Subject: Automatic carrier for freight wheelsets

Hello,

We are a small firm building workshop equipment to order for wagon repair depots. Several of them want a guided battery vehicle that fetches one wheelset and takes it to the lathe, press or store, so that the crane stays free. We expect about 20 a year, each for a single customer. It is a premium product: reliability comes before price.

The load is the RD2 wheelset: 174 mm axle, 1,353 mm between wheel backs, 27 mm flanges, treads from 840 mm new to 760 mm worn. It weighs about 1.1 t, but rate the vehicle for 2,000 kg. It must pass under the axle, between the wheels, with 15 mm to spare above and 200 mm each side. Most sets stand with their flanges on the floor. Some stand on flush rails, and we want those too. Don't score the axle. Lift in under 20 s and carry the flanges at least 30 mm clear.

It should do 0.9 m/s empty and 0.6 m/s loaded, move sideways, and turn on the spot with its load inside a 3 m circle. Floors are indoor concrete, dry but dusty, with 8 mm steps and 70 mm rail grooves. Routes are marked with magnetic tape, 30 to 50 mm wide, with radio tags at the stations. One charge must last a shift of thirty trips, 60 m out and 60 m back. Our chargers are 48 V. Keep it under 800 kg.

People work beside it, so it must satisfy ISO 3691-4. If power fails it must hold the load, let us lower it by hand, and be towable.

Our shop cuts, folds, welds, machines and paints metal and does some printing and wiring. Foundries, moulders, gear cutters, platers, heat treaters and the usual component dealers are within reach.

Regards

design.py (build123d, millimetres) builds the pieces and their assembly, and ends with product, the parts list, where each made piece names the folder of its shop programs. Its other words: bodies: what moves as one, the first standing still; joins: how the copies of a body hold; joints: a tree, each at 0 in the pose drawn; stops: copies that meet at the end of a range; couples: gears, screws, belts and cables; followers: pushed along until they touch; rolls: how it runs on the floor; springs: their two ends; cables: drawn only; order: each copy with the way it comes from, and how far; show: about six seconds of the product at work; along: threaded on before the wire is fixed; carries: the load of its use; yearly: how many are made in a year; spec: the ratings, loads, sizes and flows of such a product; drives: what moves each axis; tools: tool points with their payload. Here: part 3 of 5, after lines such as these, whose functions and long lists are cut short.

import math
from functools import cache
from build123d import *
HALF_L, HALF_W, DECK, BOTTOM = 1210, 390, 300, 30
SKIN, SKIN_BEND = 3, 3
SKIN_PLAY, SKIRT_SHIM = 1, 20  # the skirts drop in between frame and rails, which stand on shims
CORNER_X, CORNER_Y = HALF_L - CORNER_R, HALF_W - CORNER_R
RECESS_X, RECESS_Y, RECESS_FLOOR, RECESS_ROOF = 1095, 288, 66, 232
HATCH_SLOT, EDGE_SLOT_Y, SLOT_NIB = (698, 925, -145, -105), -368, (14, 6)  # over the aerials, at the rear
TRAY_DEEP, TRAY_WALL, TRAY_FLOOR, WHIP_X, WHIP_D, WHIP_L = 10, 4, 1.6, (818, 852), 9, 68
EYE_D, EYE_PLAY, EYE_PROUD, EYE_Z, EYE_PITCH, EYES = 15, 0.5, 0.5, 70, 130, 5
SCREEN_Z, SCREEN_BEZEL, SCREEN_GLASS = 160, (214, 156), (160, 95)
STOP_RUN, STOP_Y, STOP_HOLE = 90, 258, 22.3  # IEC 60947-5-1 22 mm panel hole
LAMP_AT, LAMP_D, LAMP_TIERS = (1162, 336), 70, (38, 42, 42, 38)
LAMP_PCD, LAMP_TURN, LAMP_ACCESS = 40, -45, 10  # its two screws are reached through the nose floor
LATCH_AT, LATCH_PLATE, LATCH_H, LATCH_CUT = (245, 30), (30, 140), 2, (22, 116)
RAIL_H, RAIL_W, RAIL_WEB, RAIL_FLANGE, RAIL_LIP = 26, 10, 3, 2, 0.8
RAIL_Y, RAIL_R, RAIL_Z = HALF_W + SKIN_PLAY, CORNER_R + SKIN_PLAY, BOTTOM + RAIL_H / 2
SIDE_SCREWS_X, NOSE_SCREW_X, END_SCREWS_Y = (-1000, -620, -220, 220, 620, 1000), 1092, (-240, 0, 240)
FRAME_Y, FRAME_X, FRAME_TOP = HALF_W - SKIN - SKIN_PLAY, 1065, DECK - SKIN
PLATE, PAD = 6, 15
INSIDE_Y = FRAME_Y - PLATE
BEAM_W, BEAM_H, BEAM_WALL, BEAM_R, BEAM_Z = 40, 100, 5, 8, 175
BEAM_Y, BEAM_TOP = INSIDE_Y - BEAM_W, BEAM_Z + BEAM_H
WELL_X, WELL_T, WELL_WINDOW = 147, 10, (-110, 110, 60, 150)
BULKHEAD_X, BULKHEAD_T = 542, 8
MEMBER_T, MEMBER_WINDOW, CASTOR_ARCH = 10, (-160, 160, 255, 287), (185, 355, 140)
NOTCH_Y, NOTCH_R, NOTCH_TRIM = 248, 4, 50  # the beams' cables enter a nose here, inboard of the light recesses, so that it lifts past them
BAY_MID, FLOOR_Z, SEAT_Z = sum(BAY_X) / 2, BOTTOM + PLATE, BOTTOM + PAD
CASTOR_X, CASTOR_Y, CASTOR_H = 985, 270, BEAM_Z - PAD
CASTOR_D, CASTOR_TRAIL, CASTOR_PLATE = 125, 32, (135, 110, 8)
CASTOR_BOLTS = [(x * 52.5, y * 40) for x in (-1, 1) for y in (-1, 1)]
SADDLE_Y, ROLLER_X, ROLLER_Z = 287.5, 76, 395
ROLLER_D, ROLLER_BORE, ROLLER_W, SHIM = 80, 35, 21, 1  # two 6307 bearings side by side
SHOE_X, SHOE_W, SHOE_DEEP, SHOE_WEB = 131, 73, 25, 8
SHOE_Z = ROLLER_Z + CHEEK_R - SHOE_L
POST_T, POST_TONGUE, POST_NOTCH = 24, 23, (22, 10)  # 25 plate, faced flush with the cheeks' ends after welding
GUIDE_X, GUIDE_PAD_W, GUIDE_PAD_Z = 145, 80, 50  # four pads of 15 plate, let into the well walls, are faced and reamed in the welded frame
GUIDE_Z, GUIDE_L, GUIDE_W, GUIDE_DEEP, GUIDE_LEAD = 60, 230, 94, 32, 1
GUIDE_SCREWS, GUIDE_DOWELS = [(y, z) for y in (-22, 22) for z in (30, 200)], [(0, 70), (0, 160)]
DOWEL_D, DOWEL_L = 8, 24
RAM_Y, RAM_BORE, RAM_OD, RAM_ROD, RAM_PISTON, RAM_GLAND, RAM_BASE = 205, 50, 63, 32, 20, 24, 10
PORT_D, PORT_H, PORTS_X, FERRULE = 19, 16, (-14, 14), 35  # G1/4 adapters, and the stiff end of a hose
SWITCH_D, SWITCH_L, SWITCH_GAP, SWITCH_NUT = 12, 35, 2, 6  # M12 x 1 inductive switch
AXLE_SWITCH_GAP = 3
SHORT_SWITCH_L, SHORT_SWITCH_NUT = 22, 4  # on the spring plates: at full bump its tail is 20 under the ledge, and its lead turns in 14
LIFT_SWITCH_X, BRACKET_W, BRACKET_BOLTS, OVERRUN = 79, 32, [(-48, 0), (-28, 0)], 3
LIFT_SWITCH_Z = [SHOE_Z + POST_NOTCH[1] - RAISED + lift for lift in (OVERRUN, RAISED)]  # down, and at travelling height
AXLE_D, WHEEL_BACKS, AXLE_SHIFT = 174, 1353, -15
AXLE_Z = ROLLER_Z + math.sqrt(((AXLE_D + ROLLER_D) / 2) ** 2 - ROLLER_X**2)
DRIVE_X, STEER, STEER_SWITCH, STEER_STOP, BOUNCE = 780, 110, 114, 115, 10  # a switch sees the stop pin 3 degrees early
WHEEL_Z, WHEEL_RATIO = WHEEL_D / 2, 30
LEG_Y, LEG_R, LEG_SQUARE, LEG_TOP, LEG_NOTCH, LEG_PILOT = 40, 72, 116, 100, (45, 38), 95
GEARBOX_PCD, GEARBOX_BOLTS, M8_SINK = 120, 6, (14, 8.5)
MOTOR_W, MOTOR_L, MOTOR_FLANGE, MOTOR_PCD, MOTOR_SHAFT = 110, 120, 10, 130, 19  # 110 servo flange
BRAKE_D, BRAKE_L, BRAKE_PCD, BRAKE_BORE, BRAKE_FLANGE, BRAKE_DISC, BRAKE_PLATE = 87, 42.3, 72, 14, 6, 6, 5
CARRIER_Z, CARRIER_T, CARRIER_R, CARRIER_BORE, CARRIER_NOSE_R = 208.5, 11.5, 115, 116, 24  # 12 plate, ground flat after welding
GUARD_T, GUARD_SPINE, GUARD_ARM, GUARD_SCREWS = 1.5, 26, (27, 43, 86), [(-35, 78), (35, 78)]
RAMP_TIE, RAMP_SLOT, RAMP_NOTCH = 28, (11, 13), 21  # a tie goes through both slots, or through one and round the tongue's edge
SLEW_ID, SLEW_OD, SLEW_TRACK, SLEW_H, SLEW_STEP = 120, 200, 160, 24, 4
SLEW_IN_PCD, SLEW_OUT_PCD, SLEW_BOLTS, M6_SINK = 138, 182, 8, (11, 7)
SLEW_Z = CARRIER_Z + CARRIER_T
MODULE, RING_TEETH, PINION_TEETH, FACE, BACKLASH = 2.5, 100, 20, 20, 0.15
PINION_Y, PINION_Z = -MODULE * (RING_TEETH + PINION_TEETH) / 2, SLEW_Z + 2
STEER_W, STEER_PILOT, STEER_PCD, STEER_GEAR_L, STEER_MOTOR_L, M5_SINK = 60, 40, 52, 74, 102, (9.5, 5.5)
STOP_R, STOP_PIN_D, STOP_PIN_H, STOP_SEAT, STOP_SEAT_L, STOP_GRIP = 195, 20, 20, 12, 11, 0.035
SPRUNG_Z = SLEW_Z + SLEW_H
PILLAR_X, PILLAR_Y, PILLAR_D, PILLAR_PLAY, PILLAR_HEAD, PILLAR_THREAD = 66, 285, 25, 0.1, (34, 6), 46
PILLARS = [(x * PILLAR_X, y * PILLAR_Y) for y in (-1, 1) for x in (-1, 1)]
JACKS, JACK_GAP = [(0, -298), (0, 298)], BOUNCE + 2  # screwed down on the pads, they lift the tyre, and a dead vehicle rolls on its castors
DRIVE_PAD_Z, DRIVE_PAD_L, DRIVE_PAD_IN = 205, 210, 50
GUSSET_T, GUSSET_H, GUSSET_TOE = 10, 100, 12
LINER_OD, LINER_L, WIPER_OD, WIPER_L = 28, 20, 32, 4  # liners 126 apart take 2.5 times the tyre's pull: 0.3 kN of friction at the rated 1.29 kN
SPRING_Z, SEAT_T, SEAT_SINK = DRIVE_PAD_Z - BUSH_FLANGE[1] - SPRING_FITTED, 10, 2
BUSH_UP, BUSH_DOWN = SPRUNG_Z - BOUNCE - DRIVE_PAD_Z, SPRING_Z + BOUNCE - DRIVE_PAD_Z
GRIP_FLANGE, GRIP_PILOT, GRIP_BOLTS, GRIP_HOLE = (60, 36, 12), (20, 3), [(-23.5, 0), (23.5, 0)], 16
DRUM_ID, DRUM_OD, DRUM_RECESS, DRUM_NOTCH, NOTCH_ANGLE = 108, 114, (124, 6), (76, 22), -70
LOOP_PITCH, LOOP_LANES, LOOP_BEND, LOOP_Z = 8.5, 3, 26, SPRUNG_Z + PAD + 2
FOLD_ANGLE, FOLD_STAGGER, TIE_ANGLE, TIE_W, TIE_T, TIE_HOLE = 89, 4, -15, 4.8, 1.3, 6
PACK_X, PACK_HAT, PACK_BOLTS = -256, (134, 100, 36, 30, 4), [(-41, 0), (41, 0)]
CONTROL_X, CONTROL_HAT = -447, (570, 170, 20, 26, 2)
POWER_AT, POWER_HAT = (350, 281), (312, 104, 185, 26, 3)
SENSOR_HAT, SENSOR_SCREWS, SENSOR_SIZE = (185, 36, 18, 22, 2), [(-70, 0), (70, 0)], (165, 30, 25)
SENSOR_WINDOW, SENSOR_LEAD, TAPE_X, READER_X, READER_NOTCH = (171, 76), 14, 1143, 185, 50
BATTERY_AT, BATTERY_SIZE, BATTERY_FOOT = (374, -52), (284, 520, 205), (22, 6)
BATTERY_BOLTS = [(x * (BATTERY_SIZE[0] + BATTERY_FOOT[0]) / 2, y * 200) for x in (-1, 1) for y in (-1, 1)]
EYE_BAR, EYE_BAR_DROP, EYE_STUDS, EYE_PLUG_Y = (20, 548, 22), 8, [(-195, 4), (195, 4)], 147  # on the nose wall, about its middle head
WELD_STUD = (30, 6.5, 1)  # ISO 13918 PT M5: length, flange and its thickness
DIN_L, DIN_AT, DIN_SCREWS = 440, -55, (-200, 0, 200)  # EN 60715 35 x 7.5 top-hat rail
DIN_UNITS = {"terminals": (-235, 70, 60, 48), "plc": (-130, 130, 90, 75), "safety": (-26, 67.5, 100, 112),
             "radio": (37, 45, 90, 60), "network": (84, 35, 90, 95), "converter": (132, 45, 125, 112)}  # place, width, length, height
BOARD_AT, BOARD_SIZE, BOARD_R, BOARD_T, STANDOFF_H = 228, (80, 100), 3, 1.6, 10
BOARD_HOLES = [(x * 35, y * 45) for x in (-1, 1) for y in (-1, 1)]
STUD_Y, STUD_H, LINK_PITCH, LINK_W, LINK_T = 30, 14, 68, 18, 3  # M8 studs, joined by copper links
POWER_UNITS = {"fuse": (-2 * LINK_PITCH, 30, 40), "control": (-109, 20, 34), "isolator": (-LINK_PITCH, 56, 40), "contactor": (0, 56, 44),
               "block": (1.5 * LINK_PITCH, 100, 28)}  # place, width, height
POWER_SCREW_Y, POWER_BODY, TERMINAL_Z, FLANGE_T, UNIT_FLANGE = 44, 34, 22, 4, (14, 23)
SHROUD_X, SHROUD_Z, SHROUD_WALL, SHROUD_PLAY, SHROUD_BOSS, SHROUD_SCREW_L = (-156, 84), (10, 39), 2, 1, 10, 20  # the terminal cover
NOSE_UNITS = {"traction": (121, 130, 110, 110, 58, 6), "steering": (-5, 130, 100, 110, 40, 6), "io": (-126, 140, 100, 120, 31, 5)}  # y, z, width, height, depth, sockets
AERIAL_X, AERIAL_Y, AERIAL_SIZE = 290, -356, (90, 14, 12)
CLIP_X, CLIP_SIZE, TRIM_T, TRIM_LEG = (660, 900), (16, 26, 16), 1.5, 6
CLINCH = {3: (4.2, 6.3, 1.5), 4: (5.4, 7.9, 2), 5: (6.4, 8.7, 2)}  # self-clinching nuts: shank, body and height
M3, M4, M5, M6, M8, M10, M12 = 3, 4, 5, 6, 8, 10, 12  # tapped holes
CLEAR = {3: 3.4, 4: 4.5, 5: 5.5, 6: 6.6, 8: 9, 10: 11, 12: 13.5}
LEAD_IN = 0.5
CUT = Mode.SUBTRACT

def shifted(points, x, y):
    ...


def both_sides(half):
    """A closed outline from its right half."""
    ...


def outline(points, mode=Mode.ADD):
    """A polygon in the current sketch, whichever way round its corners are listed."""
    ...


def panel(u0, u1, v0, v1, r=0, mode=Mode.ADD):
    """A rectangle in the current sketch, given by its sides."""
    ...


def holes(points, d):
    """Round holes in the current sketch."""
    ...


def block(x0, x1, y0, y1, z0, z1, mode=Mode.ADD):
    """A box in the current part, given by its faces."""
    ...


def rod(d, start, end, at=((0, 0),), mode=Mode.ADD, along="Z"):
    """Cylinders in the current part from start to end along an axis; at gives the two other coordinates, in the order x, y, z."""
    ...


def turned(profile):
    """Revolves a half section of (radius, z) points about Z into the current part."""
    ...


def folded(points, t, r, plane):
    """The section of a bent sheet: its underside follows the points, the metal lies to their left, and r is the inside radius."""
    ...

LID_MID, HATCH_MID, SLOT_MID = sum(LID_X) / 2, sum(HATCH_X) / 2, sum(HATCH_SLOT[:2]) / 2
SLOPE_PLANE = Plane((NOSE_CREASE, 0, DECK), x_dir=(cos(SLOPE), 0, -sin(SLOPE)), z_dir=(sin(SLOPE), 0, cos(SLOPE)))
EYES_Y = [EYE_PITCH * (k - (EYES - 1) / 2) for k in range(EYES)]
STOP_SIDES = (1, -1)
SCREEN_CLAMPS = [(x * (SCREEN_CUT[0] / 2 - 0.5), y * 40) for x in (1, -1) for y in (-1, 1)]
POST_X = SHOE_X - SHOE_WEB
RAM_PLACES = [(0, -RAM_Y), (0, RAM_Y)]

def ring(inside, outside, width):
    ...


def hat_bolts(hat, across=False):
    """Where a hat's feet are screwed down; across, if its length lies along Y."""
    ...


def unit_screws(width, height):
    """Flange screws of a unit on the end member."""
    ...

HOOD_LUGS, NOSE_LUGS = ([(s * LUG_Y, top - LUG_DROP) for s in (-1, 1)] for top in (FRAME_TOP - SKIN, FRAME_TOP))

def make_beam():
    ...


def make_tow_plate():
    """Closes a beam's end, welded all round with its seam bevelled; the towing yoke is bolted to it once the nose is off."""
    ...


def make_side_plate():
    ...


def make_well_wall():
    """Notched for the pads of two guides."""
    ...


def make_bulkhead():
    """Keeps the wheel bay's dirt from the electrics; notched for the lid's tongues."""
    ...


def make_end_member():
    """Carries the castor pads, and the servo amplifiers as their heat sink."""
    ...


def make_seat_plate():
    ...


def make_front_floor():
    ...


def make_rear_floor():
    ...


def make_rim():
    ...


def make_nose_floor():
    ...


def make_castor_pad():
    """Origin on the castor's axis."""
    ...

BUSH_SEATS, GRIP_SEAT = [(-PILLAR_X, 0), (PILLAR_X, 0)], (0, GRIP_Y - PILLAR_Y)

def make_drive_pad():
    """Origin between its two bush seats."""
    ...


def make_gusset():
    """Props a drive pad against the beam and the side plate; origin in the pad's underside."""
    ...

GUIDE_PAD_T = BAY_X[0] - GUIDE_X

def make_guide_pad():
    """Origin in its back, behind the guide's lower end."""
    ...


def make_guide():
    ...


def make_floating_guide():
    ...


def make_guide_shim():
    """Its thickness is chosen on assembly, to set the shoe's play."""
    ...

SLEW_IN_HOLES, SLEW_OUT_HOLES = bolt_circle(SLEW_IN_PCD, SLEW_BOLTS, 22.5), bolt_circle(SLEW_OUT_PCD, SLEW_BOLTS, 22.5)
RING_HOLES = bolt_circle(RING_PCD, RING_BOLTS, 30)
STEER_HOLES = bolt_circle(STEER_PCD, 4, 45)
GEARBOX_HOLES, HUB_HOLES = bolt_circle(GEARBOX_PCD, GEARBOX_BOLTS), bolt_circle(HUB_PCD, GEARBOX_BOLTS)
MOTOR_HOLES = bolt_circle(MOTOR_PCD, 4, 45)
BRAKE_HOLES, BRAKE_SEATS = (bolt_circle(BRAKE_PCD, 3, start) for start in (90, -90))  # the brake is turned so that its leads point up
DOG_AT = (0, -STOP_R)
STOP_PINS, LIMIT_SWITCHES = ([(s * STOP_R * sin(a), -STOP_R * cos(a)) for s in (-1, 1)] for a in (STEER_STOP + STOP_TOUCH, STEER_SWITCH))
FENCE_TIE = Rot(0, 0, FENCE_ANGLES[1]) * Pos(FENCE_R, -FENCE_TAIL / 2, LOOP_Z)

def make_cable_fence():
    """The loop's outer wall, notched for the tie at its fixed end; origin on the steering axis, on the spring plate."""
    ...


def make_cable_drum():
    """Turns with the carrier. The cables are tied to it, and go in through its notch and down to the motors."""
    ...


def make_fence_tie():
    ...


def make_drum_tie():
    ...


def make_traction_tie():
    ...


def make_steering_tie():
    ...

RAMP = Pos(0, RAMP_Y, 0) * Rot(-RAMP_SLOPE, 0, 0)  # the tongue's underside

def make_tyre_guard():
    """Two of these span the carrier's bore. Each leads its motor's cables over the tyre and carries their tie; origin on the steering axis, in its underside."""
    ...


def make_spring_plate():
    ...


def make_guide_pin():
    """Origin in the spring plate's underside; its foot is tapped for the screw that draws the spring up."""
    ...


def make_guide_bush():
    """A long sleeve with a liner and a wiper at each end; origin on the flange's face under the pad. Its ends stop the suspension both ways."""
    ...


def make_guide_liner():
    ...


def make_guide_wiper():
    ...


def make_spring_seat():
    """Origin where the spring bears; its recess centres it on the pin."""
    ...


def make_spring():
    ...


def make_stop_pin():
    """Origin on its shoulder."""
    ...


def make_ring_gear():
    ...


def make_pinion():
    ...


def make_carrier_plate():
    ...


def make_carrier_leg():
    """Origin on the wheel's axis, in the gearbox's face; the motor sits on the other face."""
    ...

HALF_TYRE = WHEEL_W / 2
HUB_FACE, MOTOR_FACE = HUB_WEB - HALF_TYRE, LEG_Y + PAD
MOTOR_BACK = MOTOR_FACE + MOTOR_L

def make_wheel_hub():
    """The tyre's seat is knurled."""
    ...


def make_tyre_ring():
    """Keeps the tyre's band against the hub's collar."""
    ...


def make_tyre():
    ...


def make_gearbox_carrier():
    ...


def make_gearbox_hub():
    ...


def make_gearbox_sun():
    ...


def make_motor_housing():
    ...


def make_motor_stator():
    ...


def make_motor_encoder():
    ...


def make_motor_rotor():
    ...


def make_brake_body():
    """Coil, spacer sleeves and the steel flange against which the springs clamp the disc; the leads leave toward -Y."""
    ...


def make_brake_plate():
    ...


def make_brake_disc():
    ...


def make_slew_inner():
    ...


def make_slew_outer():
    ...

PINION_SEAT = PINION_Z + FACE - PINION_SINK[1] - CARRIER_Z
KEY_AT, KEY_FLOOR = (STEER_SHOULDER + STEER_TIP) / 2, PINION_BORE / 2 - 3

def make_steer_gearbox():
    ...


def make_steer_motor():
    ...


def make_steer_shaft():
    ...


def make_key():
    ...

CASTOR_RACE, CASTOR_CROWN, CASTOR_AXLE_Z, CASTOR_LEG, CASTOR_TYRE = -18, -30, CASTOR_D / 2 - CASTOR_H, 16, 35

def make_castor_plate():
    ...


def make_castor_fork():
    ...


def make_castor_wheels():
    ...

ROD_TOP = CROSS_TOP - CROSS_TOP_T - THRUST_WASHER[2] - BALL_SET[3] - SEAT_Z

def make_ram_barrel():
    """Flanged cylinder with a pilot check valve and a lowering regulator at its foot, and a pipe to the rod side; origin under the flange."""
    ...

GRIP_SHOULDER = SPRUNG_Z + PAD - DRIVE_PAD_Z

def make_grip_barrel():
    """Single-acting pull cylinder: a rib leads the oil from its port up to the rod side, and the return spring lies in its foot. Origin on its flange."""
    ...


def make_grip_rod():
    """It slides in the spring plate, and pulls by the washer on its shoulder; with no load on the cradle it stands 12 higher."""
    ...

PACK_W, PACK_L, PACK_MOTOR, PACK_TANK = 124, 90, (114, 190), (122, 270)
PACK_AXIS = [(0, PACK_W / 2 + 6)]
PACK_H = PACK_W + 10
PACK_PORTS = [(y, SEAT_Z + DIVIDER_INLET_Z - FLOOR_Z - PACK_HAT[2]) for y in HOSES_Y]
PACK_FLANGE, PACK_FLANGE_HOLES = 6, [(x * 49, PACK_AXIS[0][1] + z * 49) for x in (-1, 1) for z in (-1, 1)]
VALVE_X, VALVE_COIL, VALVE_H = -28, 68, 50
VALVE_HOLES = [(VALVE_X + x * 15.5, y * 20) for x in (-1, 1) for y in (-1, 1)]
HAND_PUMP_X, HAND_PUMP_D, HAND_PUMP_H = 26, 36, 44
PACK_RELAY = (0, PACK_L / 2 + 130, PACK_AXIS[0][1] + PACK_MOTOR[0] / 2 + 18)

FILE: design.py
@cache
def make_pack_manifold():
    with BuildPart() as manifold:
        block(-PACK_W / 2, PACK_W / 2, -PACK_L / 2, PACK_L / 2, 0, PACK_H)
        chamfer(manifold.edges().filter_by(Axis.Y).group_by(Axis.Z)[-1], 10)
        rod(PORT_D, PACK_W / 2, PACK_W / 2 + PORT_H, PACK_PORTS, along="X")
        rod(22, -PACK_W / 2 - 16, -PACK_W / 2, [(-20, 95), (20, 95)], along="X")  # relief valves of the piston line and the rod line
        top = PACK_H + HAND_PUMP_H
        rod(HAND_PUMP_D, PACK_H, top, [(HAND_PUMP_X, 0)])  # hand pump, with the socket for its lever
        rod(HAND_PUMP_D - 14, top, top + 22, [(HAND_PUMP_X, 0)])
        rod(HAND_PUMP_D - 20, top + 2, top + 22, [(HAND_PUMP_X, 0)], CUT)
        rod(M10, 0, 18, PACK_BOLTS, CUT)
        rod(M5, PACK_H - 13, PACK_H, VALVE_HOLES, CUT)
        for side in (-1, 1):
            rod(M6, side * (PACK_L / 2 - 13), side * PACK_L / 2, PACK_FLANGE_HOLES, CUT, "Y")
    return manifold.part


def pack_flange(side):
    """The square flange by which motor and tank are screwed to the manifold."""
    with BuildSketch(Plane.XZ.offset(-side * PACK_L / 2)) as square:
        with Locations(*PACK_AXIS):
            RectangleRounded(PACK_W - 8, PACK_W - 8, 9)
        holes(PACK_FLANGE_HOLES, CLEAR[M6])
    extrude(square.sketch, amount=-side * PACK_FLANGE)


@cache
def make_pack_motor():
    with BuildPart() as motor:
        rod(PACK_MOTOR[0], PACK_L / 2, PACK_L / 2 + PACK_MOTOR[1], PACK_AXIS, along="Y")
        fillet(motor.edges().group_by(Axis.Y)[-1], 12)
        pack_flange(1)
        with Locations(PACK_RELAY):
            Box(44, 56, 44)  # starting relay
    return motor.part


@cache
def make_pack_tank():
    end, top = -PACK_L / 2 - PACK_TANK[1], PACK_AXIS[0][1] + PACK_TANK[0] / 2
    with BuildPart() as tank:
        rod(PACK_TANK[0], end, -PACK_L / 2 - 12, PACK_AXIS, along="Y")
        fillet(tank.edges().filter_by(GeomType.CIRCLE), 10)
        rod(PACK_TANK[0] - 22, -PACK_L / 2 - 12, -PACK_L / 2, PACK_AXIS, along="Y")
        pack_flange(-1)
        rod(34, top - 10, top + 22, [(0, end + 45)])  # filler and breather
        rod(PACK_TANK[0] - 4, end + 10, -PACK_L / 2 - 22, PACK_AXIS, CUT, "Y")
    return tank.part


@cache
def make_pack_valve():
    with BuildPart() as valve:
        block(VALVE_X - 22, VALVE_X + 22, -34, 34, PACK_H, PACK_H + VALVE_H)
        rod(38, -VALVE_COIL - 24, VALVE_COIL + 24, [(VALVE_X, PACK_H + 28)], along="Y")
        rod(12, -VALVE_COIL - 36, VALVE_COIL + 36, [(VALVE_X, PACK_H + 28)], along="Y")  # pins that shift the spool by hand
        for side in (-1, 1):
            block(VALVE_X - 40, VALVE_X, side * (VALVE_COIL - 13), side * (VALVE_COIL + 13), PACK_H + 16, PACK_H + 40)  # coil plugs
        rod(CLEAR[M5], PACK_H, PACK_H + VALVE_H, VALVE_HOLES, CUT)
    return valve.part


# ---------------------------------------------------------------- brackets

def hat_line(hat):
    length, _, high, foot, t = hat
    return [(-length / 2 - foot, 0), (t - length / 2, 0), (t - length / 2, high - t), (length / 2 - t, high - t), (length / 2 - t, 0), (length / 2 + foot, 0)]


def hat_bracket(hat, screw, *top_holes):
    """A bracket with two feet, its length along X; top_holes are pairs of a diameter and its places."""
    _, width, high, _, t = hat
    with BuildPart() as bracket:
        extrude(folded(hat_line(hat), t, t, Plane.XZ), amount=width / 2, both=True)
        rod(CLEAR[screw], 0, t, hat_bolts(hat), CUT)
        for d, points in top_holes:
            rod(d, high - t, high, points, CUT)
    return bracket.part


DIN_HOLES = [(DIN_AT + u, 0) for u in DIN_SCREWS]
STANDOFFS = shifted(BOARD_HOLES, BOARD_AT, 0)
POWER_UNIT_SCREWS = [(x, s * POWER_SCREW_Y) for x, _, _ in POWER_UNITS.values() for s in (-1, 1)]


@cache
def make_pack_foot():
    return hat_bracket(PACK_HAT, M6, (CLEAR[M10], PACK_BOLTS))


@cache
def make_control_plate():
    return hat_bracket(CONTROL_HAT, M5, (CLINCH[M4][0], DIN_HOLES), (CLINCH[M3][0], STANDOFFS))


@cache
def make_power_bracket():
    return hat_bracket(POWER_HAT, M5, (CLINCH[M5][0], POWER_UNIT_SCREWS))


@cache
def make_sensor_bracket():
    return hat_bracket(SENSOR_HAT, M5, (CLEAR[M4], SENSOR_SCREWS), (SENSOR_LEAD, [(0, 0)]))


SWITCH_LINE = [(BRACKET_BOLTS[0][0] - 12, 0), (0, 0), (0, LIFT_SWITCH_Z[1] - SEAT_Z + 13)]


@cache
def make_switch_bracket():
    with BuildPart() as bracket:
        extrude(folded(SWITCH_LINE, SKIN, SKIN_BEND, Plane.XZ), amount=BRACKET_W / 2, both=True)
        rod(CLEAR[M6], 0, SKIN, BRACKET_BOLTS, CUT)
        rod(SWITCH_D + 0.5, -SKIN, 0, [(0, z - SEAT_Z) for z in LIFT_SWITCH_Z], CUT, "X")
    return bracket.part


# ---------------------------------------------------------------- electrics

@cache
def make_driver_board():
    with BuildPart() as board:
        with BuildSketch():
            RectangleRounded(*BOARD_SIZE, BOARD_R)
            holes(BOARD_HOLES, 3.2)
        extrude(amount=BOARD_T)
    return board.part


STANDOFF_FLATS, STANDOFF_THREAD, STANDOFF_RELIEF = 5.5, 6, 0.75


@cache
def make_standoff():
    with BuildPart() as standoff:
        rod(1.18 * STANDOFF_FLATS, 0, STANDOFF_H)
        chamfer(standoff.edges().filter_by(GeomType.CIRCLE), 0.08 * STANDOFF_FLATS)
        with BuildSketch():
            RegularPolygon(STANDOFF_FLATS / 2, 6, major_radius=False, rotation=30)
        extrude(amount=STANDOFF_H, mode=Mode.INTERSECT)
        rod(M3, STANDOFF_H - STANDOFF_THREAD, STANDOFF_H, mode=CUT)
        rod(M3 - 0.65, -STANDOFF_RELIEF, 0)
        rod(M3, -STANDOFF_THREAD, -STANDOFF_RELIEF)
        chamfer(standoff.edges().group_by(Axis.Z)[0], 0.3)
    return standoff.part


DIN_W, DIN_H, DIN_T = 35, 7.5, 1


@cache
def make_din_rail():
    with BuildPart() as rail:
        with BuildSketch(Plane.YZ):
            outline(both_sides([(13.5, 0), (13.5, DIN_H - DIN_T), (DIN_W / 2, DIN_H - DIN_T), (DIN_W / 2, DIN_H), (12.5, DIN_H), (12.5, DIN_T)]))
        extrude(amount=DIN_L / 2, both=True)
        rod(CLEAR[M4], 0, DIN_T, [(u, 0) for u in DIN_SCREWS], CUT)
    return rail.part


def din_unit(name):
    """A module that clips on the rail, with a plug-in terminal strip on each shoulder; origin on the rail's top."""
    _, width, length, high = DIN_UNITS[name]
    with BuildPart() as unit:
        with BuildSketch(Plane.YZ):
            outline(both_sides([(DIN_W / 2, 0), (DIN_W / 2, -DIN_T), (DIN_W / 2 - 0.7, -DIN_T), (DIN_W / 2, -4), (DIN_W / 2 + 1.5, -4), (DIN_W / 2 + 1.5, 0),
                                (length / 2, 0), (length / 2, high - 18), (length / 2 - 16, high - 18), (length / 2 - 16, high)]))
        extrude(amount=width / 2, both=True)
        for side in (-1, 1):
            block(2 - width / 2, width / 2 - 2, side * (length / 2 - 13), side * (length / 2 - 2), high - 18, high - 6)
    return unit.part


@cache
def make_terminals():
    return din_unit("terminals")


@cache
def make_plc():
    return din_unit("plc")


@cache
def make_safety_relay():
    return din_unit("safety")


@cache
def make_radio():
    return din_unit("radio")


@cache
def make_network_client():
    return din_unit("network")


@cache
def make_converter():
    return din_unit("converter")


def studs(name):
    """A unit's two M8 studs; the block's stand at the end next to the contactor."""
    x = -LINK_PITCH / 2 if name == "block" else 0
    return [] if name == "control" else [(x, -STUD_Y), (x, STUD_Y)]


def power_unit(name, knob=0):
    """A flanged unit of the 48 V rail, which lies across the bracket."""
    _, width, high = POWER_UNITS[name]
    with BuildPart() as unit:
        with BuildSketch():
            RectangleRounded(width, 2 * POWER_SCREW_Y + 14, 5)
            holes([(0, -POWER_SCREW_Y), (0, POWER_SCREW_Y)], CLEAR[M5])
        extrude(amount=FLANGE_T)
        with BuildSketch():
            RectangleRounded(width, POWER_BODY, 3)
        extrude(amount=high)
        if studs(name):
            block(-width / 2, width / 2, -STUD_Y - 8, STUD_Y + 8, FLANGE_T, TERMINAL_Z)
            rod(M8, TERMINAL_Z, TERMINAL_Z + STUD_H, studs(name))
        if knob:
            rod(POWER_BODY - 2, high, high + 4)
            block(-20, 20, -5, 5, high, high + knob)
    return unit.part


@cache
def make_fuse():
    return power_unit("fuse")


@cache
def make_control_fuse():
    return power_unit("control")


@cache
def make_isolator():
    return power_unit("isolator", knob=18)


@cache
def make_contactor():
    return power_unit("contactor")


@cache
def make_distribution_block():
    return power_unit("block")


LINK_TAP = (LINK_PITCH / 2, 0)
LINK_STUDS = [(POWER_UNITS[name][0], side * STUD_Y) for name, side in (("fuse", 1), ("isolator", -1), ("contactor", 1))]
LUG_STUDS = [shifted(studs(name), POWER_UNITS[name][0], 0)[0] for name in ("fuse", "block")]
SHROUD_SCREWS = shifted(LINK_STUDS, *LINK_TAP)


@cache
def make_power_link():
    """Origin on its first hole; the terminal cover is screwed to its middle."""
    with BuildPart() as link:
        with BuildSketch():
            with Locations(LINK_TAP):
                SlotCenterToCenter(LINK_PITCH, LINK_W)
            holes([(0, 0), (LINK_PITCH, 0)], CLEAR[M8])
            holes([LINK_TAP], M4)
        extrude(amount=LINK_T)
    return link.part


LUG_TUBE, LUG_REACH = 12.4, 36


@cache
def make_battery_lug():
    """Origin under its palm; the lead leaves along -Y."""
    with BuildPart() as lug:
        with BuildSketch():
            panel(-LINK_W / 2, LINK_W / 2, -LUG_REACH / 2, LINK_W / 2, 4)
            holes([(0, 0)], M8 + 0.4)
        extrude(amount=LINK_T)
        rod(LUG_TUBE, -LUG_REACH, 4 - LUG_REACH / 2, [(0, LUG_TUBE / 2)], along="Y")
    return lug.part


CONTROL_LEAD_Z = TERMINAL_Z + 6


@cache
def make_terminal_cover():
    """Hoods every stud, link and lug. The fuses, the isolator's knob and the block's ways stand in its windows; origin on the bracket's top."""
    (x0, x1), (low, top), wall = SHROUD_X, SHROUD_Z, SHROUD_WALL
    ends = {name: (x - width / 2 - SHROUD_PLAY, x + width / 2 + SHROUD_PLAY) for name, (x, width, _) in POWER_UNITS.items()}
    strap, body, reach = LINK_W / 2 + SHROUD_PLAY, POWER_BODY / 2 + SHROUD_PLAY, STUD_Y + LUG_REACH + SHROUD_PLAY
    notch, axis = LUG_TUBE / 2 + SHROUD_PLAY, TERMINAL_Z + LUG_TUBE / 2
    with BuildPart() as cover:
        for inset, high, mode in ((0, top, Mode.ADD), (wall, top - wall, CUT)):
            skin = wall - inset
            with BuildSketch(Plane.XY.offset(low)):
                panel(x0 + inset, x1 - inset, -STUD_Y - strap - skin, STUD_Y + strap + skin, 1 + skin)
                for x, y in LUG_STUDS:
                    panel(x - strap - skin, x + strap + skin, -reach - skin, y, 1 + skin)
                panel(ends["fuse"][0] - 2 * inset, ends["contactor"][1] + inset, -body - inset, body + inset, mode=CUT)
                panel(ends["block"][0] - inset, ends["block"][1], -body - inset, body + inset, mode=CUT)
            extrude(amount=high - low, mode=mode)
        block(ends["fuse"][0], x1, -STUD_Y - strap, STUD_Y + strap, low, TERMINAL_Z + SHROUD_PLAY, CUT)  # clears the units' shoulders
        with BuildSketch(Plane.XZ.offset(reach)):  # the battery leads go out here
            with Locations(*[(x, low) for x, _ in LUG_STUDS]):
                SlotCenterToCenter(2 * (axis - low), 2 * notch, rotation=90)
        extrude(amount=wall, mode=CUT)
        x = POWER_UNITS["control"][0]
        block(x - 4, x + 4, -body - wall, -body, low, CONTROL_LEAD_Z + 3, CUT)  # and the control fuse's here
        rod(SHROUD_BOSS, TERMINAL_Z + LINK_T, top, SHROUD_SCREWS)
        rod(CLEAR[M4], low, top, SHROUD_SCREWS, CUT)
    return cover.part


SOCKET_H = 10
IO_PORTS = [(x, y) for x in (-25, 25) for y in (-44, -22, 0, 22, 44)]  # for angled plugs


def top_sockets(name):
    _, _, width, high, deep, count = NOSE_UNITS[name]
    return [((k - (count - 1) / 2) * width / count, high / 2 + SOCKET_H, deep - 17) for k in range(count)]

def nose_unit(name, ports=()):
    """A case on a flange, with fins or M12 ports in front, and a row of sockets on top with 40 of room for their plugs; origin on the flange's back."""
    _, _, width, high, deep, _ = NOSE_UNITS[name]
    with BuildPart() as unit:
        with BuildSketch():
            panel(-width / 2, width / 2, -high / 2 - UNIT_FLANGE[0], high / 2 + UNIT_FLANGE[1], 4)
            holes(unit_screws(width, high), CLEAR[M5])
        extrude(amount=FLANGE_T)
        block(-width / 2, width / 2, -high / 2, high / 2, FLANGE_T, deep)
        if ports:
            rod(14, deep, deep + SOCKET_H, ports)
        else:
            with Locations((0, 0, deep)):
                with GridLocations(12, 0, int(width / 12) - 1, 1):
                    Box(6, high, 10, mode=CUT)
        for x, y, z in top_sockets(name):
            block(x - 7.5, x + 7.5, high / 2, y, z - 9, z + 9)
    return unit.part


@cache
def make_traction_amplifier():
    return nose_unit("traction")


@cache
def make_steering_amplifier():
    return nose_unit("steering")


@cache
def make_io_module():
    return nose_unit("io", IO_PORTS)


BATTERY_SOCKET, PLUG_AT, PLUG_SIZE, PLUG_POLES = (-110, -170), (-58, 20), (54, 56, 26), (-13, 13)


@cache
def make_battery():
    x, y, high = BATTERY_SIZE[0] / 2, BATTERY_SIZE[1] / 2, BATTERY_SIZE[2]
    (u, v), (wide, _, thick) = PLUG_AT, PLUG_SIZE
    with BuildPart() as battery:
        block(-x, x, -y, y, 0, high)
        fillet(battery.edges().filter_by(Axis.Z), 6)
        with BuildSketch():
            RectangleRounded(2 * (x + BATTERY_FOOT[0]), 2 * y - 30, 5)
            holes(BATTERY_BOLTS, CLEAR[M6])
        extrude(amount=BATTERY_FOOT[1])
        for side in (-1, 1):  # lifting handles
            block(side * 95, side * 110, -60, 60, high, high + 28)
            block(side * 95, side * 110, -48, 48, high, high + 18, CUT)
        block(u - wide / 2, u + wide / 2, v - 80, v, high, high + thick)  # socket for the vehicle's plug
        block(0, 70, -190, -142, high, high + 24)  # charge socket
        block(40, 70, -186, -146, high + 4, high + 20, CUT)
        rod(16, high, high + 12, [BATTERY_SOCKET])  # socket of the management board
    return battery.part


@cache
def make_battery_plug():
    """Keyed two-pole plug, pulled off along +Y; origin under the middle of its mating face."""
    wide, long, thick = PLUG_SIZE
    with BuildPart() as plug:
        block(-wide / 2, wide / 2, 0, long, 0, thick)
        chamfer(plug.edges().filter_by(Axis.Y), 3)
    return plug.part


@cache
def make_floor_sensor():
    """Tape sensor or tag reader; origin on its top."""
    with BuildPart() as sensor:
        with BuildSketch():
            RectangleRounded(*SENSOR_SIZE[:2], 3)
        extrude(amount=-SENSOR_SIZE[2])
        rod(SENSOR_LEAD - 2, 0, 12)
        rod(M4, -10, 0, SENSOR_SCREWS, CUT)
    return sensor.part


EYE_BAR_TOP = EYE_BAR[2] - EYE_BAR_DROP


@cache
def make_obstacle_sensor():
    """A bar of five ultrasonic heads that stand through the nose wall, with a socket for its data and one for its safety signals; origin on the wall, behind the middle head."""
    deep, long, _ = EYE_BAR
    with BuildPart() as bar:
        block(-deep, 0, -long / 2, long / 2, -EYE_BAR_DROP, EYE_BAR_TOP)
        rod(EYE_D, 0, SKIN + EYE_PROUD, [(y, 0) for y in EYES_Y], along="X")
        chamfer(bar.edges().group_by(Axis.X)[-1], EYE_PROUD / 2)
        rod(WELD_STUD[1] + 0.5, -deep, 0, EYE_STUDS, CUT, "X")
        rod(12, EYE_BAR_TOP, EYE_BAR_TOP + SOCKET_H, [(-deep / 2, -EYE_PLUG_Y), (-deep / 2, EYE_PLUG_Y)])
    return bar.part


@cache
def make_switch(length=SWITCH_L):
    """Origin on its sensing face; the lead leaves its tail."""
    with BuildPart() as switch:
        rod(SWITCH_D, -length, 0)
        chamfer(switch.edges().filter_by(GeomType.CIRCLE), 0.6)
    return switch.part


@cache
def make_aerial():
    with BuildPart() as aerial:
        with BuildSketch():
            SlotOverall(*AERIAL_SIZE[:2])
        extrude(amount=AERIAL_SIZE[2])
        fillet(aerial.edges().group_by(Axis.Z)[-1], 3)
    return aerial.part


WHIP_FOOT = (12, 26, 3)


@cache
def make_whip_aerial():
    """Lies folded along X on a self-adhesive foot; origin under the foot."""
    long, wide, t = WHIP_FOOT
    axis = [(0, WHIP_D / 2 + 1)]
    with BuildPart() as whip:
        rod(WHIP_D - 2, 0, WHIP_L, axis, along="X")
        fillet(whip.edges().group_by(Axis.X)[-1], 2)
        rod(WHIP_D, -long / 2, WHIP_L / 2, axis, along="X")
        block(-long / 2, long / 2, -wide / 2, wide / 2, 0, t)
    return whip.part


# ---------------------------------------------------------------- standard fasteners; origin on the bearing face

HEADS = {"ISO4762": {4: (7, 4, 3), 5: (8.5, 5, 4), 6: (10, 6, 5), 8: (13, 8, 6), 10: (16, 10, 8), 12: (18, 12, 10)},
         "ISO7380": {3: (5.7, 1.65, 2), 4: (7.6, 2.2, 2.5), 5: (9.5, 2.75, 3)}, "ISO10642": {6: (13.44, 3.72, 4)}, "ISO4026": {12: (12, 12, 6)}}  # diameter, height, key


@cache
def make_screw(standard, d, length):
    head, high, key = HEADS[standard][d]
    shank = [(0, -length), (d / 2 - 0.4, -length), (d / 2, 0.4 - length)]
    tops = {"ISO4762": [(d / 2, 0), (head / 2, 0), (head / 2, 0.9 * high), (head / 2 - 0.1 * high, high), (0, high)],
            "ISO7380": [(d / 2, 0), (head / 2, 0), (head / 2, 0.2 * high), (0.4 * head, 0.65 * high), (0.24 * head, high), (0, high)],
            "ISO10642": [(d / 2, -high), (head / 2, 0), (0, 0)], "ISO4026": [(d / 2, 0), (0, 0)]}[standard]
    with BuildPart() as screw:
        turned(shank + tops)
        with BuildSketch(Plane.XY.offset(tops[-1][1])):
            RegularPolygon(key / 2, 6, major_radius=False)
        extrude(amount=-0.55 * high, mode=CUT)
    return screw.part


@cache
def make_nut(d, flats, high):
    with BuildPart() as nut:
        with BuildSketch():
            RegularPolygon(flats / 2, 6, major_radius=False)
        extrude(amount=high)
        rod(d, 0, high, mode=CUT)
    return nut.part


@cache
def make_clinch_nut(d):
    shank, body, high = CLINCH[d]
    with BuildPart() as nut:
        rod(body, 0, high)
        rod(shank, -0.9, 0)
        rod(d, -0.9, high, mode=CUT)
    return nut.part


@cache
def make_weld_stud():
    length, flange, t = WELD_STUD
    with BuildPart() as stud:
        rod(flange, 0, t)
        rod(M5, 0, length)
        chamfer(stud.edges().group_by(Axis.Z)[-1], LEAD_IN)
    return stud.part


@cache
def make_washer(inside, outside, t):
    return ring(inside, outside, t)


@cache
def make_dowel():
    with BuildPart() as dowel:
        rod(DOWEL_D, 0, DOWEL_L)
        chamfer(dowel.edges().filter_by(GeomType.CIRCLE), 0.8)
    return dowel.part


# ---------------------------------------------------------------- places

FRONT, REAR = Rot(0, 0, 180), Rot(0, 0, 0)
ENDS, END_NAMES, SIDES = [FRONT, REAR], ["front", "rear"], (-1, 1)
FLIP = Rot(180, 0, 0)
TO_X, TO_Y = Location(Plane.YZ), Rot(-90, 0, 0)  # turn a piece's Z to +X (its X to +Y), or to +Y


def at(place, points, z=0, turn=Rot(0, 0, 0)):
    """Places at the points of a pattern."""
    return [place * Pos(x, y, z) * turn for x, y in points]


def each(places, within):
    return [a * b for a in places for b in within]


def either_side(y, z, high):
    """A flat or upright piece at +Y, and the same piece turned over at -Y."""
    return [Pos(0, -y, z + high) * FLIP, Pos(0, y, z)]


NOSES = each(ENDS, [Pos(CORNER_X, 0, 0)])
LAMPS = each(ENDS, [Pos(LAMP_AT[0], s * LAMP_AT[1], RECESS_FLOOR) * Rot(0, 0, s * LAMP_TURN) for s in SIDES])
STOPS = [nose * Location(SLOPE_PLANE) * Pos(STOP_RUN, side * STOP_Y, 0) for nose, side in zip(NOSES, STOP_SIDES)]
SCREEN = FRONT * Pos(HALF_L, 0, SCREEN_Z) * TO_X
CLAMPS = [SCREEN * Pos(x, y, 0) * Rot(0, 0, 180 * (x < 0)) for x, y in SCREEN_CLAMPS]
LATCHES = each(ENDS, [Pos(*LATCH_AT, DECK)])
SIDE_RAILS = either_side(RAIL_Y, RAIL_Z, 0)
END_RAILS = each(NOSES, [Pos(0, 0, RAIL_Z)])
SADDLES = [Pos(0, s * SADDLE_Y, 0) for s in SIDES]
CORNERS = each(SADDLES, ENDS)
SHOES = each(CORNERS, [Pos(SHOE_X, 0, SHOE_Z) * TO_X])
ROLLERS = each(CORNERS, [Pos(ROLLER_X, 0, ROLLER_Z) * TO_Y])
AXLE = Pos(0, AXLE_SHIFT, AXLE_Z) * TO_Y
HERE = Pos(0, 0, 0)
QUARTERS = [(end, turn) for end in ENDS for turn in ENDS]  # at each end: its -Y side, then its +Y side
CASTOR_PADS, DRIVE_PADS = ([end * Pos(x, 0, 0) * turn * Pos(0, y, z) for end, turn in QUARTERS] for x, y, z in ((CASTOR_X, CASTOR_Y, CASTOR_H), (DRIVE_X, PILLAR_Y, DRIVE_PAD_Z)))
CASTORS = [Pos(pad.position) for pad in CASTOR_PADS]
GUIDES = each(CORNERS, [Pos(GUIDE_X - SHIM, 0, GUIDE_Z) * FRONT * TO_X])
GUIDE_GRIP = SHIM + GUIDE_PAD_T
GRIPS = each(DRIVE_PADS, [Pos(*GRIP_SEAT, 0)])
RAMS = [end * Pos(0, RAM_Y, SEAT_Z) for end in ENDS]
DRIVES = each(ENDS, [Pos(DRIVE_X, 0, 0)])
WHEELS = each(DRIVES, [Pos(0, 0, WHEEL_Z) * TO_Y * Rot(0, 0, 180)])
GUARDS = each(DRIVES, [Pos(0, 0, CARRIER_Z - GUARD_T) * turn for turn in ENDS])  # in each drive: toward the steering motor, then the traction motor
BRAKES = each(WHEELS, [Pos(0, 0, MOTOR_BACK) * Rot(0, 0, 180)])
STEERS = each(DRIVES, [Pos(0, PINION_Y, CARRIER_Z)])
SHAFTS = each(STEERS, [Rot(0, 0, 180 / PINION_TEETH)])
PINS = each(DRIVES, at(HERE, PILLARS))
BUSH_ENDS = each(PINS, [Pos(0, 0, DRIVE_PAD_Z + BUSH_DOWN), Pos(0, 0, DRIVE_PAD_Z + BUSH_UP) * FLIP])
ROD_ENDS = at(HERE, RAM_PLACES, SEAT_Z + ROD_TOP)
LIMITS = each(DRIVES, at(HERE, LIMIT_SWITCHES, SLEW_Z + STOP_PIN_H + SWITCH_GAP, FLIP))
LIFT_SWITCHES = [Pos(POST_X - POST_T - SWITCH_GAP, SADDLE_Y, z) * TO_X for z in LIFT_SWITCH_Z]
AXLE_SWITCH = Pos(0, 0, AXLE_Z - AXLE_D / 2 - AXLE_SWITCH_GAP)
ACROSS = Rot(0, 0, 90)
PACK = Pos(PACK_X, 0, FLOOR_Z + PACK_HAT[2])
PACK_FLANGE_SCREWS = [PACK * Pos(x, s * (PACK_L / 2 + PACK_FLANGE), z) * Rot(-90 * s, 0, 0) for s in SIDES for x, z in PACK_FLANGE_HOLES]
CONTROL = Pos(CONTROL_X, 0, FLOOR_Z) * ACROSS
CONTROL_TOP = CONTROL * Pos(0, 0, CONTROL_HAT[2])
ON_RAIL = {name: CONTROL_TOP * Pos(unit[0], 0, DIN_H) for name, unit in DIN_UNITS.items()}
POWER_TOP = Pos(*POWER_AT, FLOOR_Z + POWER_HAT[2])
ON_BRACKET = {name: POWER_TOP * Pos(unit[0], 0, 0) for name, unit in POWER_UNITS.items()}
POWER_LINKS, BATTERY_LUGS = (at(POWER_TOP, points, TERMINAL_Z) for points in (LINK_STUDS, LUG_STUDS))
BATTERY_TOP = Pos(*BATTERY_AT, FLOOR_Z + BATTERY_SIZE[2])
TRAY = Pos(SLOT_MID, sum(HATCH_SLOT[2:]) / 2, FRAME_TOP - TRAY_DEEP)
WHIPS = [TRAY * Pos(x - SLOT_MID, y, 0) * turn for x, y, turn in zip(WHIP_X, (-3, 3), ENDS)]
ON_BULKHEADS, ON_MEMBERS = (each(ENDS, at(Pos(x, 0, 0) * TO_X, points)) for x, points in ((BULKHEAD_X + BULKHEAD_T, HOOD_LUGS), (FRAME_X, NOSE_LUGS)))
MEMBER_FACES = each(ENDS, [Pos(FRAME_X, 0, 0) * TO_X])
IN_NOSE = {name: each(MEMBER_FACES, [Pos(unit[0], unit[1], 0)]) for name, unit in NOSE_UNITS.items()}
SENSOR_HATS = [*each(ENDS, [Pos(TAPE_X, 0, FLOOR_Z) * ACROSS]), Pos(READER_X, 0, FLOOR_Z) * ACROSS]
SENSORS = each(SENSOR_HATS, [Pos(0, 0, SENSOR_HAT[2] - SENSOR_HAT[4])])
EYE_BARS = each(ENDS, [Pos(HALF_L - SKIN, 0, EYE_Z)])
EYE_BAR_STUDS = each(EYE_BARS, at(TO_X, EYE_STUDS, 0, FLIP))
NOSE_RAIL_SCREWS = [*(Pos(NOSE_SCREW_X - CORNER_X, 0, 0) * turn * Pos(0, RAIL_Y + RAIL_WEB, 0) * TO_Y for turn in ENDS),
                    *(Pos(RAIL_R + RAIL_WEB, y, 0) * TO_X for y in END_SCREWS_Y)]
SKIRT_SHIMS = [*(Pos(x, 0, RAIL_Z) * Rot(0, 0, -90 * s) * Pos(-RAIL_Y, 0, 0) * TO_X for s in SIDES for x in (*SIDE_SCREWS_X, -NOSE_SCREW_X, NOSE_SCREW_X)),
               *each(ENDS, [Pos(HALF_L - SKIN - SKIN_PLAY, y, RAIL_Z) * TO_X for y in END_SCREWS_Y])]
MEMBER_TRIMS = each(ENDS, [Pos(FRAME_X - MEMBER_T / 2, 0, z) * turn * TO_X for z, turn in zip(MEMBER_WINDOW[2:], (HERE, FLIP))])
NOTCH_TRIMS = each(ENDS, [Pos(FRAME_X - MEMBER_T / 2, s * (NOTCH_Y + NOTCH_R + NOTCH_TRIM / 2), BEAM_TOP) * TO_X for s in SIDES])
CLIPS = [Pos(s * x, 0, 0) * turn * Pos(0, BEAM_Y + BEAM_W / 2, BEAM_TOP) for turn in ENDS for s in SIDES for x in CLIP_X]
WASHER_T = {M5: 1, M6: 1.6, M8: 1.6, M10: 2.5}

# Screws by use: standard, diameter and length. Those in the drives, castors, cradle and guides go in with thread locker.
SCREWS = {"Rail screw": ("ISO7380", 5, 16), "Castor bolt": ("ISO4762", 12, 35), "Guide screw": ("ISO4762", 8, 25), "Shoe screw": ("ISO10642", 6, 20),
          "Cylinder screw": ("ISO4762", 10, 30), "Divider screw": ("ISO4762", 8, 80), "Bracket screw": ("ISO4762", 6, 12),
          "Gearbox screw": ("ISO4762", 8, 20), "Motor screw": ("ISO4762", 8, 20), "Hub screw": ("ISO4762", 8, 25), "Brake screw": ("ISO4762", 4, 50),
          "Steering screw": ("ISO4762", 5, 16), "Pinion screw": ("ISO7380", 5, 12), "Inner ring screw": ("ISO4762", 6, 20), "Outer ring screw": ("ISO4762", 6, 20),
          "Ring gear screw": ("ISO4762", 8, 25), "Pack flange screw": ("ISO4762", 6, 16), "Valve screw": ("ISO4762", 5, 60),
          "Screen clamp screw": ("ISO4762", 4, 25), "Manifold screw": ("ISO4762", 10, 20), "Pack screw": ("ISO4762", 6, 10), "Battery screw": ("ISO4762", 6, 12),
          "Control plate screw": ("ISO4762", 5, 8), "Power bracket screw": ("ISO4762", 5, 8), "Sensor bracket screw": ("ISO4762", 5, 8),
          "Power unit screw": ("ISO4762", 5, 10), "Amplifier screw": ("ISO4762", 5, 12), "Grip cylinder screw": ("ISO4762", 6, 25),
          "DIN rail screw": ("ISO7380", 4, 6), "Board screw": ("ISO7380", 3, 6), "Sensor screw": ("ISO4762", 4, 10), "Lamp screw": ("ISO4762", 4, 12),
          "Guard screw": ("ISO7380", 5, 10), "Spring screw": ("ISO4762", 12, 50), "Jack screw": ("ISO4026", 12, 50), "Lug screw": ("ISO4762", 6, 16)}


def screws(use, places):
    return [place * make_screw(*SCREWS[use]) for place in places]


if __name__ == "__main__":
    assembly = Compound(children=[
        Pos(0, 0, BOTTOM) * make_seat_plate(),  # Seat plate-1
        *[end * Pos(WELL_X, 0, 0) * TO_X * make_well_wall() for end in ENDS],  # Well wall
        *[p * Pos(0, 0, -GUIDE_GRIP) * make_guide_pad() for p in GUIDES],  # Guide pad
        Pos(-BAY_MID, 0, BOTTOM) * make_front_floor(),  # Front floor-1
        Pos(BAY_MID, 0, BOTTOM) * make_rear_floor(),  # Rear floor-1
        *[end * Pos(BULKHEAD_X, 0, 0) * TO_X * make_bulkhead() for end in ENDS],  # Bulkhead
        *[end * Pos(FRAME_X - MEMBER_T, 0, 0) * TO_X * make_end_member() for end in ENDS],  # End member
        *[Pos(0, s * (BEAM_Y + BEAM_W / 2), BEAM_Z + BEAM_H / 2) * make_beam() for s in SIDES],  # Box beam
        *[p * make_tow_plate() for p in each(ENDS, [Pos(FRAME_X, s * (BEAM_Y + BEAM_W / 2), BEAM_Z + BEAM_H / 2) * TO_X for s in SIDES])],  # Tow plate
        *[Pos(0, y, 0) * Location(Plane.XZ) * make_side_plate() for y in (-INSIDE_Y, FRAME_Y)],  # Side plate
        *[p * make_castor_pad() for p in CASTOR_PADS],  # Castor pad
        *[p * make_drive_pad() for p in DRIVE_PADS],  # Drive pad
        *[p * Pos(-GUSSET_T / 2, 0, 0) * TO_X * make_gusset() for p in DRIVE_PADS],  # Gusset
        *[p * Pos(0, 0, BOTTOM) * make_nose_floor() for p in NOSES],  # Nose floor
        *[p * make_rim() for p in NOSES],  # Rim

        *[p * make_castor_plate() for p in CASTORS],  # Castor plate
        *[p * make_castor_fork() for p in CASTORS],  # Castor fork
        *[p * Pos(CASTOR_TRAIL, 0, CASTOR_AXLE_Z) * TO_Y * make_castor_wheels() for p in CASTORS],  # Castor wheels
        *screws("Castor bolt", each(CASTORS, at(HERE, CASTOR_BOLTS, PAD))),  # Castor bolt
        *[p * make_nut(12, 18, 10.8) for p in each(CASTORS, at(HERE, CASTOR_BOLTS, -CASTOR_PLATE[2], FLIP))],  # Castor nut

        *[p * Pos(0, 0, SPRUNG_Z) * make_spring_plate() for p in DRIVES],  # Spring plate
        *[p * Pos(0, 0, SPRUNG_Z) * make_guide_pin() for p in PINS],  # Guide pin
        *[p * Pos(0, 0, DRIVE_PAD_Z) * make_guide_bush() for p in PINS],  # Guide bush
        *[p * Pos(0, 0, WIPER_L) * make_guide_liner() for p in BUSH_ENDS],  # Guide liner
        *[p * make_guide_wiper() for p in BUSH_ENDS],  # Guide wiper
        *[p * Pos(0, 0, SPRING_Z) * make_spring() for p in PINS],  # Spring
        *[p * Pos(0, 0, SPRING_Z) * make_spring_seat() for p in PINS],  # Spring seat
        *screws("Spring screw", each(PINS, [Pos(0, 0, SPRING_Z - SEAT_T) * FLIP])),  # Spring screw
        *screws("Jack screw", each(DRIVES, at(HERE, JACKS, DRIVE_PAD_Z + PAD + JACK_GAP + SCREWS["Jack screw"][2]))),  # Jack screw
        *[p * make_nut(12, 18, 6) for p in each(DRIVES, at(HERE, JACKS, SPRUNG_Z + PAD))],  # Jack nut
        *[p * Pos(0, 0, SPRUNG_Z - FACE) * make_ring_gear() for p in DRIVES],  # Ring gear
        *screws("Ring gear screw", each(DRIVES, at(HERE, RING_HOLES, SPRUNG_Z + PAD - M8_SINK[1]))),  # Ring gear screw
        *[p * Pos(0, 0, SLEW_Z) * make_slew_outer() for p in DRIVES],  # Slewing ring outer
        *[p * Pos(0, 0, SLEW_Z) * make_slew_inner() for p in DRIVES],  # Slewing ring inner
        *screws("Outer ring screw", each(DRIVES, at(HERE, SLEW_OUT_HOLES, SPRUNG_Z + PAD - M6_SINK[1]))),  # Outer ring screw
        *screws("Inner ring screw", each(DRIVES, at(HERE, SLEW_IN_HOLES, SPRUNG_Z - SLEW_STEP - M6_SINK[1]))),  # Inner ring screw
        *[p * make_stop_pin() for p in each(DRIVES, [Pos(*DOG_AT, SLEW_Z), *at(HERE, STOP_PINS, SPRUNG_Z, FLIP)])],  # Stop pin
        *[p * make_switch(SHORT_SWITCH_L) for p in LIMITS],  # Steering switch
        *[p * make_nut(12, 17, SHORT_SWITCH_NUT) for p in each(DRIVES, at(HERE, LIMIT_SWITCHES, SPRUNG_Z + PAD))],  # Steering switch nut
        *[p * Pos(0, 0, CARRIER_Z) * make_carrier_plate() for p in DRIVES],  # Carrier plate
        *[p * Pos(0, 0, LEG_Y) * make_carrier_leg() for p in WHEELS],  # Carrier leg
        *[p * make_steer_gearbox() for p in STEERS],  # Steering gearbox
        *[p * make_steer_motor() for p in STEERS],  # Steering motor
        *[p * make_steer_shaft() for p in SHAFTS],  # Steering shaft
        *screws("Steering screw", each(STEERS, at(HERE, STEER_HOLES, CARRIER_T - M5_SINK[1]))),  # Steering screw
        *[p * Pos(KEY_FLOOR, 0, KEY_AT) * Rot(0, 90, 0) * make_key() for p in SHAFTS],  # Pinion key
        *[p * Pos(0, 0, PINION_Z - CARRIER_Z) * make_pinion() for p in SHAFTS],  # Pinion
        *[p * Pos(0, 0, PINION_SEAT) * make_washer(6.4, 18, WASHER_T[M6]) for p in SHAFTS],  # Pinion washer
        *screws("Pinion screw", each(SHAFTS, [Pos(0, 0, PINION_SEAT + WASHER_T[M6])])),  # Pinion screw
        *[p * make_tyre_guard() for p in GUARDS],  # Tyre guard
        *screws("Guard screw", each(GUARDS, at(HERE, GUARD_SCREWS, 0, FLIP))),  # Guard screw
        *[p * RAMP * Pos(0, RAMP_TIE, 0) * make_steering_tie() for p in GUARDS[::2]],  # Steering tie
        *[p * RAMP * Pos(0, RAMP_TIE, 0) * make_traction_tie() for p in GUARDS[1::2]],  # Traction tie
        *[p * Pos(0, 0, SLEW_Z) * make_cable_drum() for p in DRIVES],  # Cable drum
        *[p * Pos(0, 0, SPRUNG_Z + PAD) * make_cable_fence() for p in DRIVES],  # Cable fence
        *[p * Rot(0, 0, TIE_ANGLE + 180) * Pos(-DRUM_OD / 2, 0, LOOP_Z) * make_drum_tie() for p in DRIVES],  # Drum tie
        *[p * FENCE_TIE * make_fence_tie() for p in DRIVES],  # Fence tie
        *[p * make_gearbox_carrier() for p in WHEELS],  # Wheel gearbox carrier
        *[p * make_gearbox_hub() for p in WHEELS],  # Wheel gearbox output
        *[p * make_gearbox_sun() for p in WHEELS],  # Wheel gearbox sun
        *screws("Gearbox screw", each(WHEELS, at(HERE, GEARBOX_HOLES, MOTOR_FACE - M8_SINK[1]))),  # Gearbox screw
        *[p * make_wheel_hub() for p in WHEELS],  # Wheel hub
        *[p * make_tyre() for p in WHEELS],  # Tyre
        *[p * Pos(0, 0, -HALF_TYRE - SKIN) * make_tyre_ring() for p in WHEELS],  # Tyre ring
        *screws("Hub screw", each(WHEELS, at(HERE, HUB_HOLES, -HALF_TYRE - SKIN, FLIP))),  # Hub screw
        *[p * make_motor_housing() for p in WHEELS],  # Traction motor housing
        *[p * make_motor_stator() for p in WHEELS],  # Traction motor stator
        *[p * make_motor_rotor() for p in WHEELS],  # Traction motor rotor
        *[p * make_motor_encoder() for p in WHEELS],  # Traction motor encoder
        *screws("Motor screw", each(WHEELS, at(HERE, MOTOR_HOLES, MOTOR_FACE + MOTOR_FLANGE))),  # Motor screw
        *[p * make_brake_body() for p in BRAKES],  # Brake body
        *[p * make_brake_plate() for p in BRAKES],  # Brake plate
        *[p * Pos(0, 0, MOTOR_BACK) * make_brake_disc() for p in WHEELS],  # Brake disc
        *screws("Brake screw", each(BRAKES, at(HERE, BRAKE_HOLES, BRAKE_L))),  # Brake screw
        *[p * make_grip_barrel() for p in GRIPS],  # Grip cylinder barrel
        *[p * make_grip_rod() for p in GRIPS],  # Grip cylinder rod
        *screws("Grip cylinder screw", each(GRIPS, at(HERE, GRIP_BOLTS, -GRIP_FLANGE[2], FLIP))),  # Grip cylinder screw
        *[p * Pos(0, 0, GRIP_SHOULDER) * make_washer(10.5, 30, WASHER_T[M10]) for p in GRIPS],  # Grip washer
        *[p * Pos(0, 0, GRIP_SHOULDER + WASHER_T[M10]) * make_nut(10, 16, 8.4) for p in GRIPS],  # Grip nut

        *[p * make_guide() for p in GUIDES[:2]],  # Guide
        *[p * make_floating_guide() for p in GUIDES[2:]],  # Floating guide
        *[p * Pos(0, 0, -SHIM) * make_guide_shim() for p in GUIDES],  # Guide shim
        *[p * make_dowel() for p in each(GUIDES, at(HERE, GUIDE_DOWELS, -GUIDE_GRIP))],  # Guide dowel
        *[p * make_washer(8.4, 16, WASHER_T[M8]) for p in each(GUIDES, at(HERE, GUIDE_SCREWS, -GUIDE_GRIP, FLIP))],  # Guide washer
        *screws("Guide screw", each(GUIDES, at(HERE, GUIDE_SCREWS, -GUIDE_GRIP - WASHER_T[M8], FLIP))),  # Guide screw
        *[p * make_ram_barrel() for p in RAMS],  # Cylinder barrel
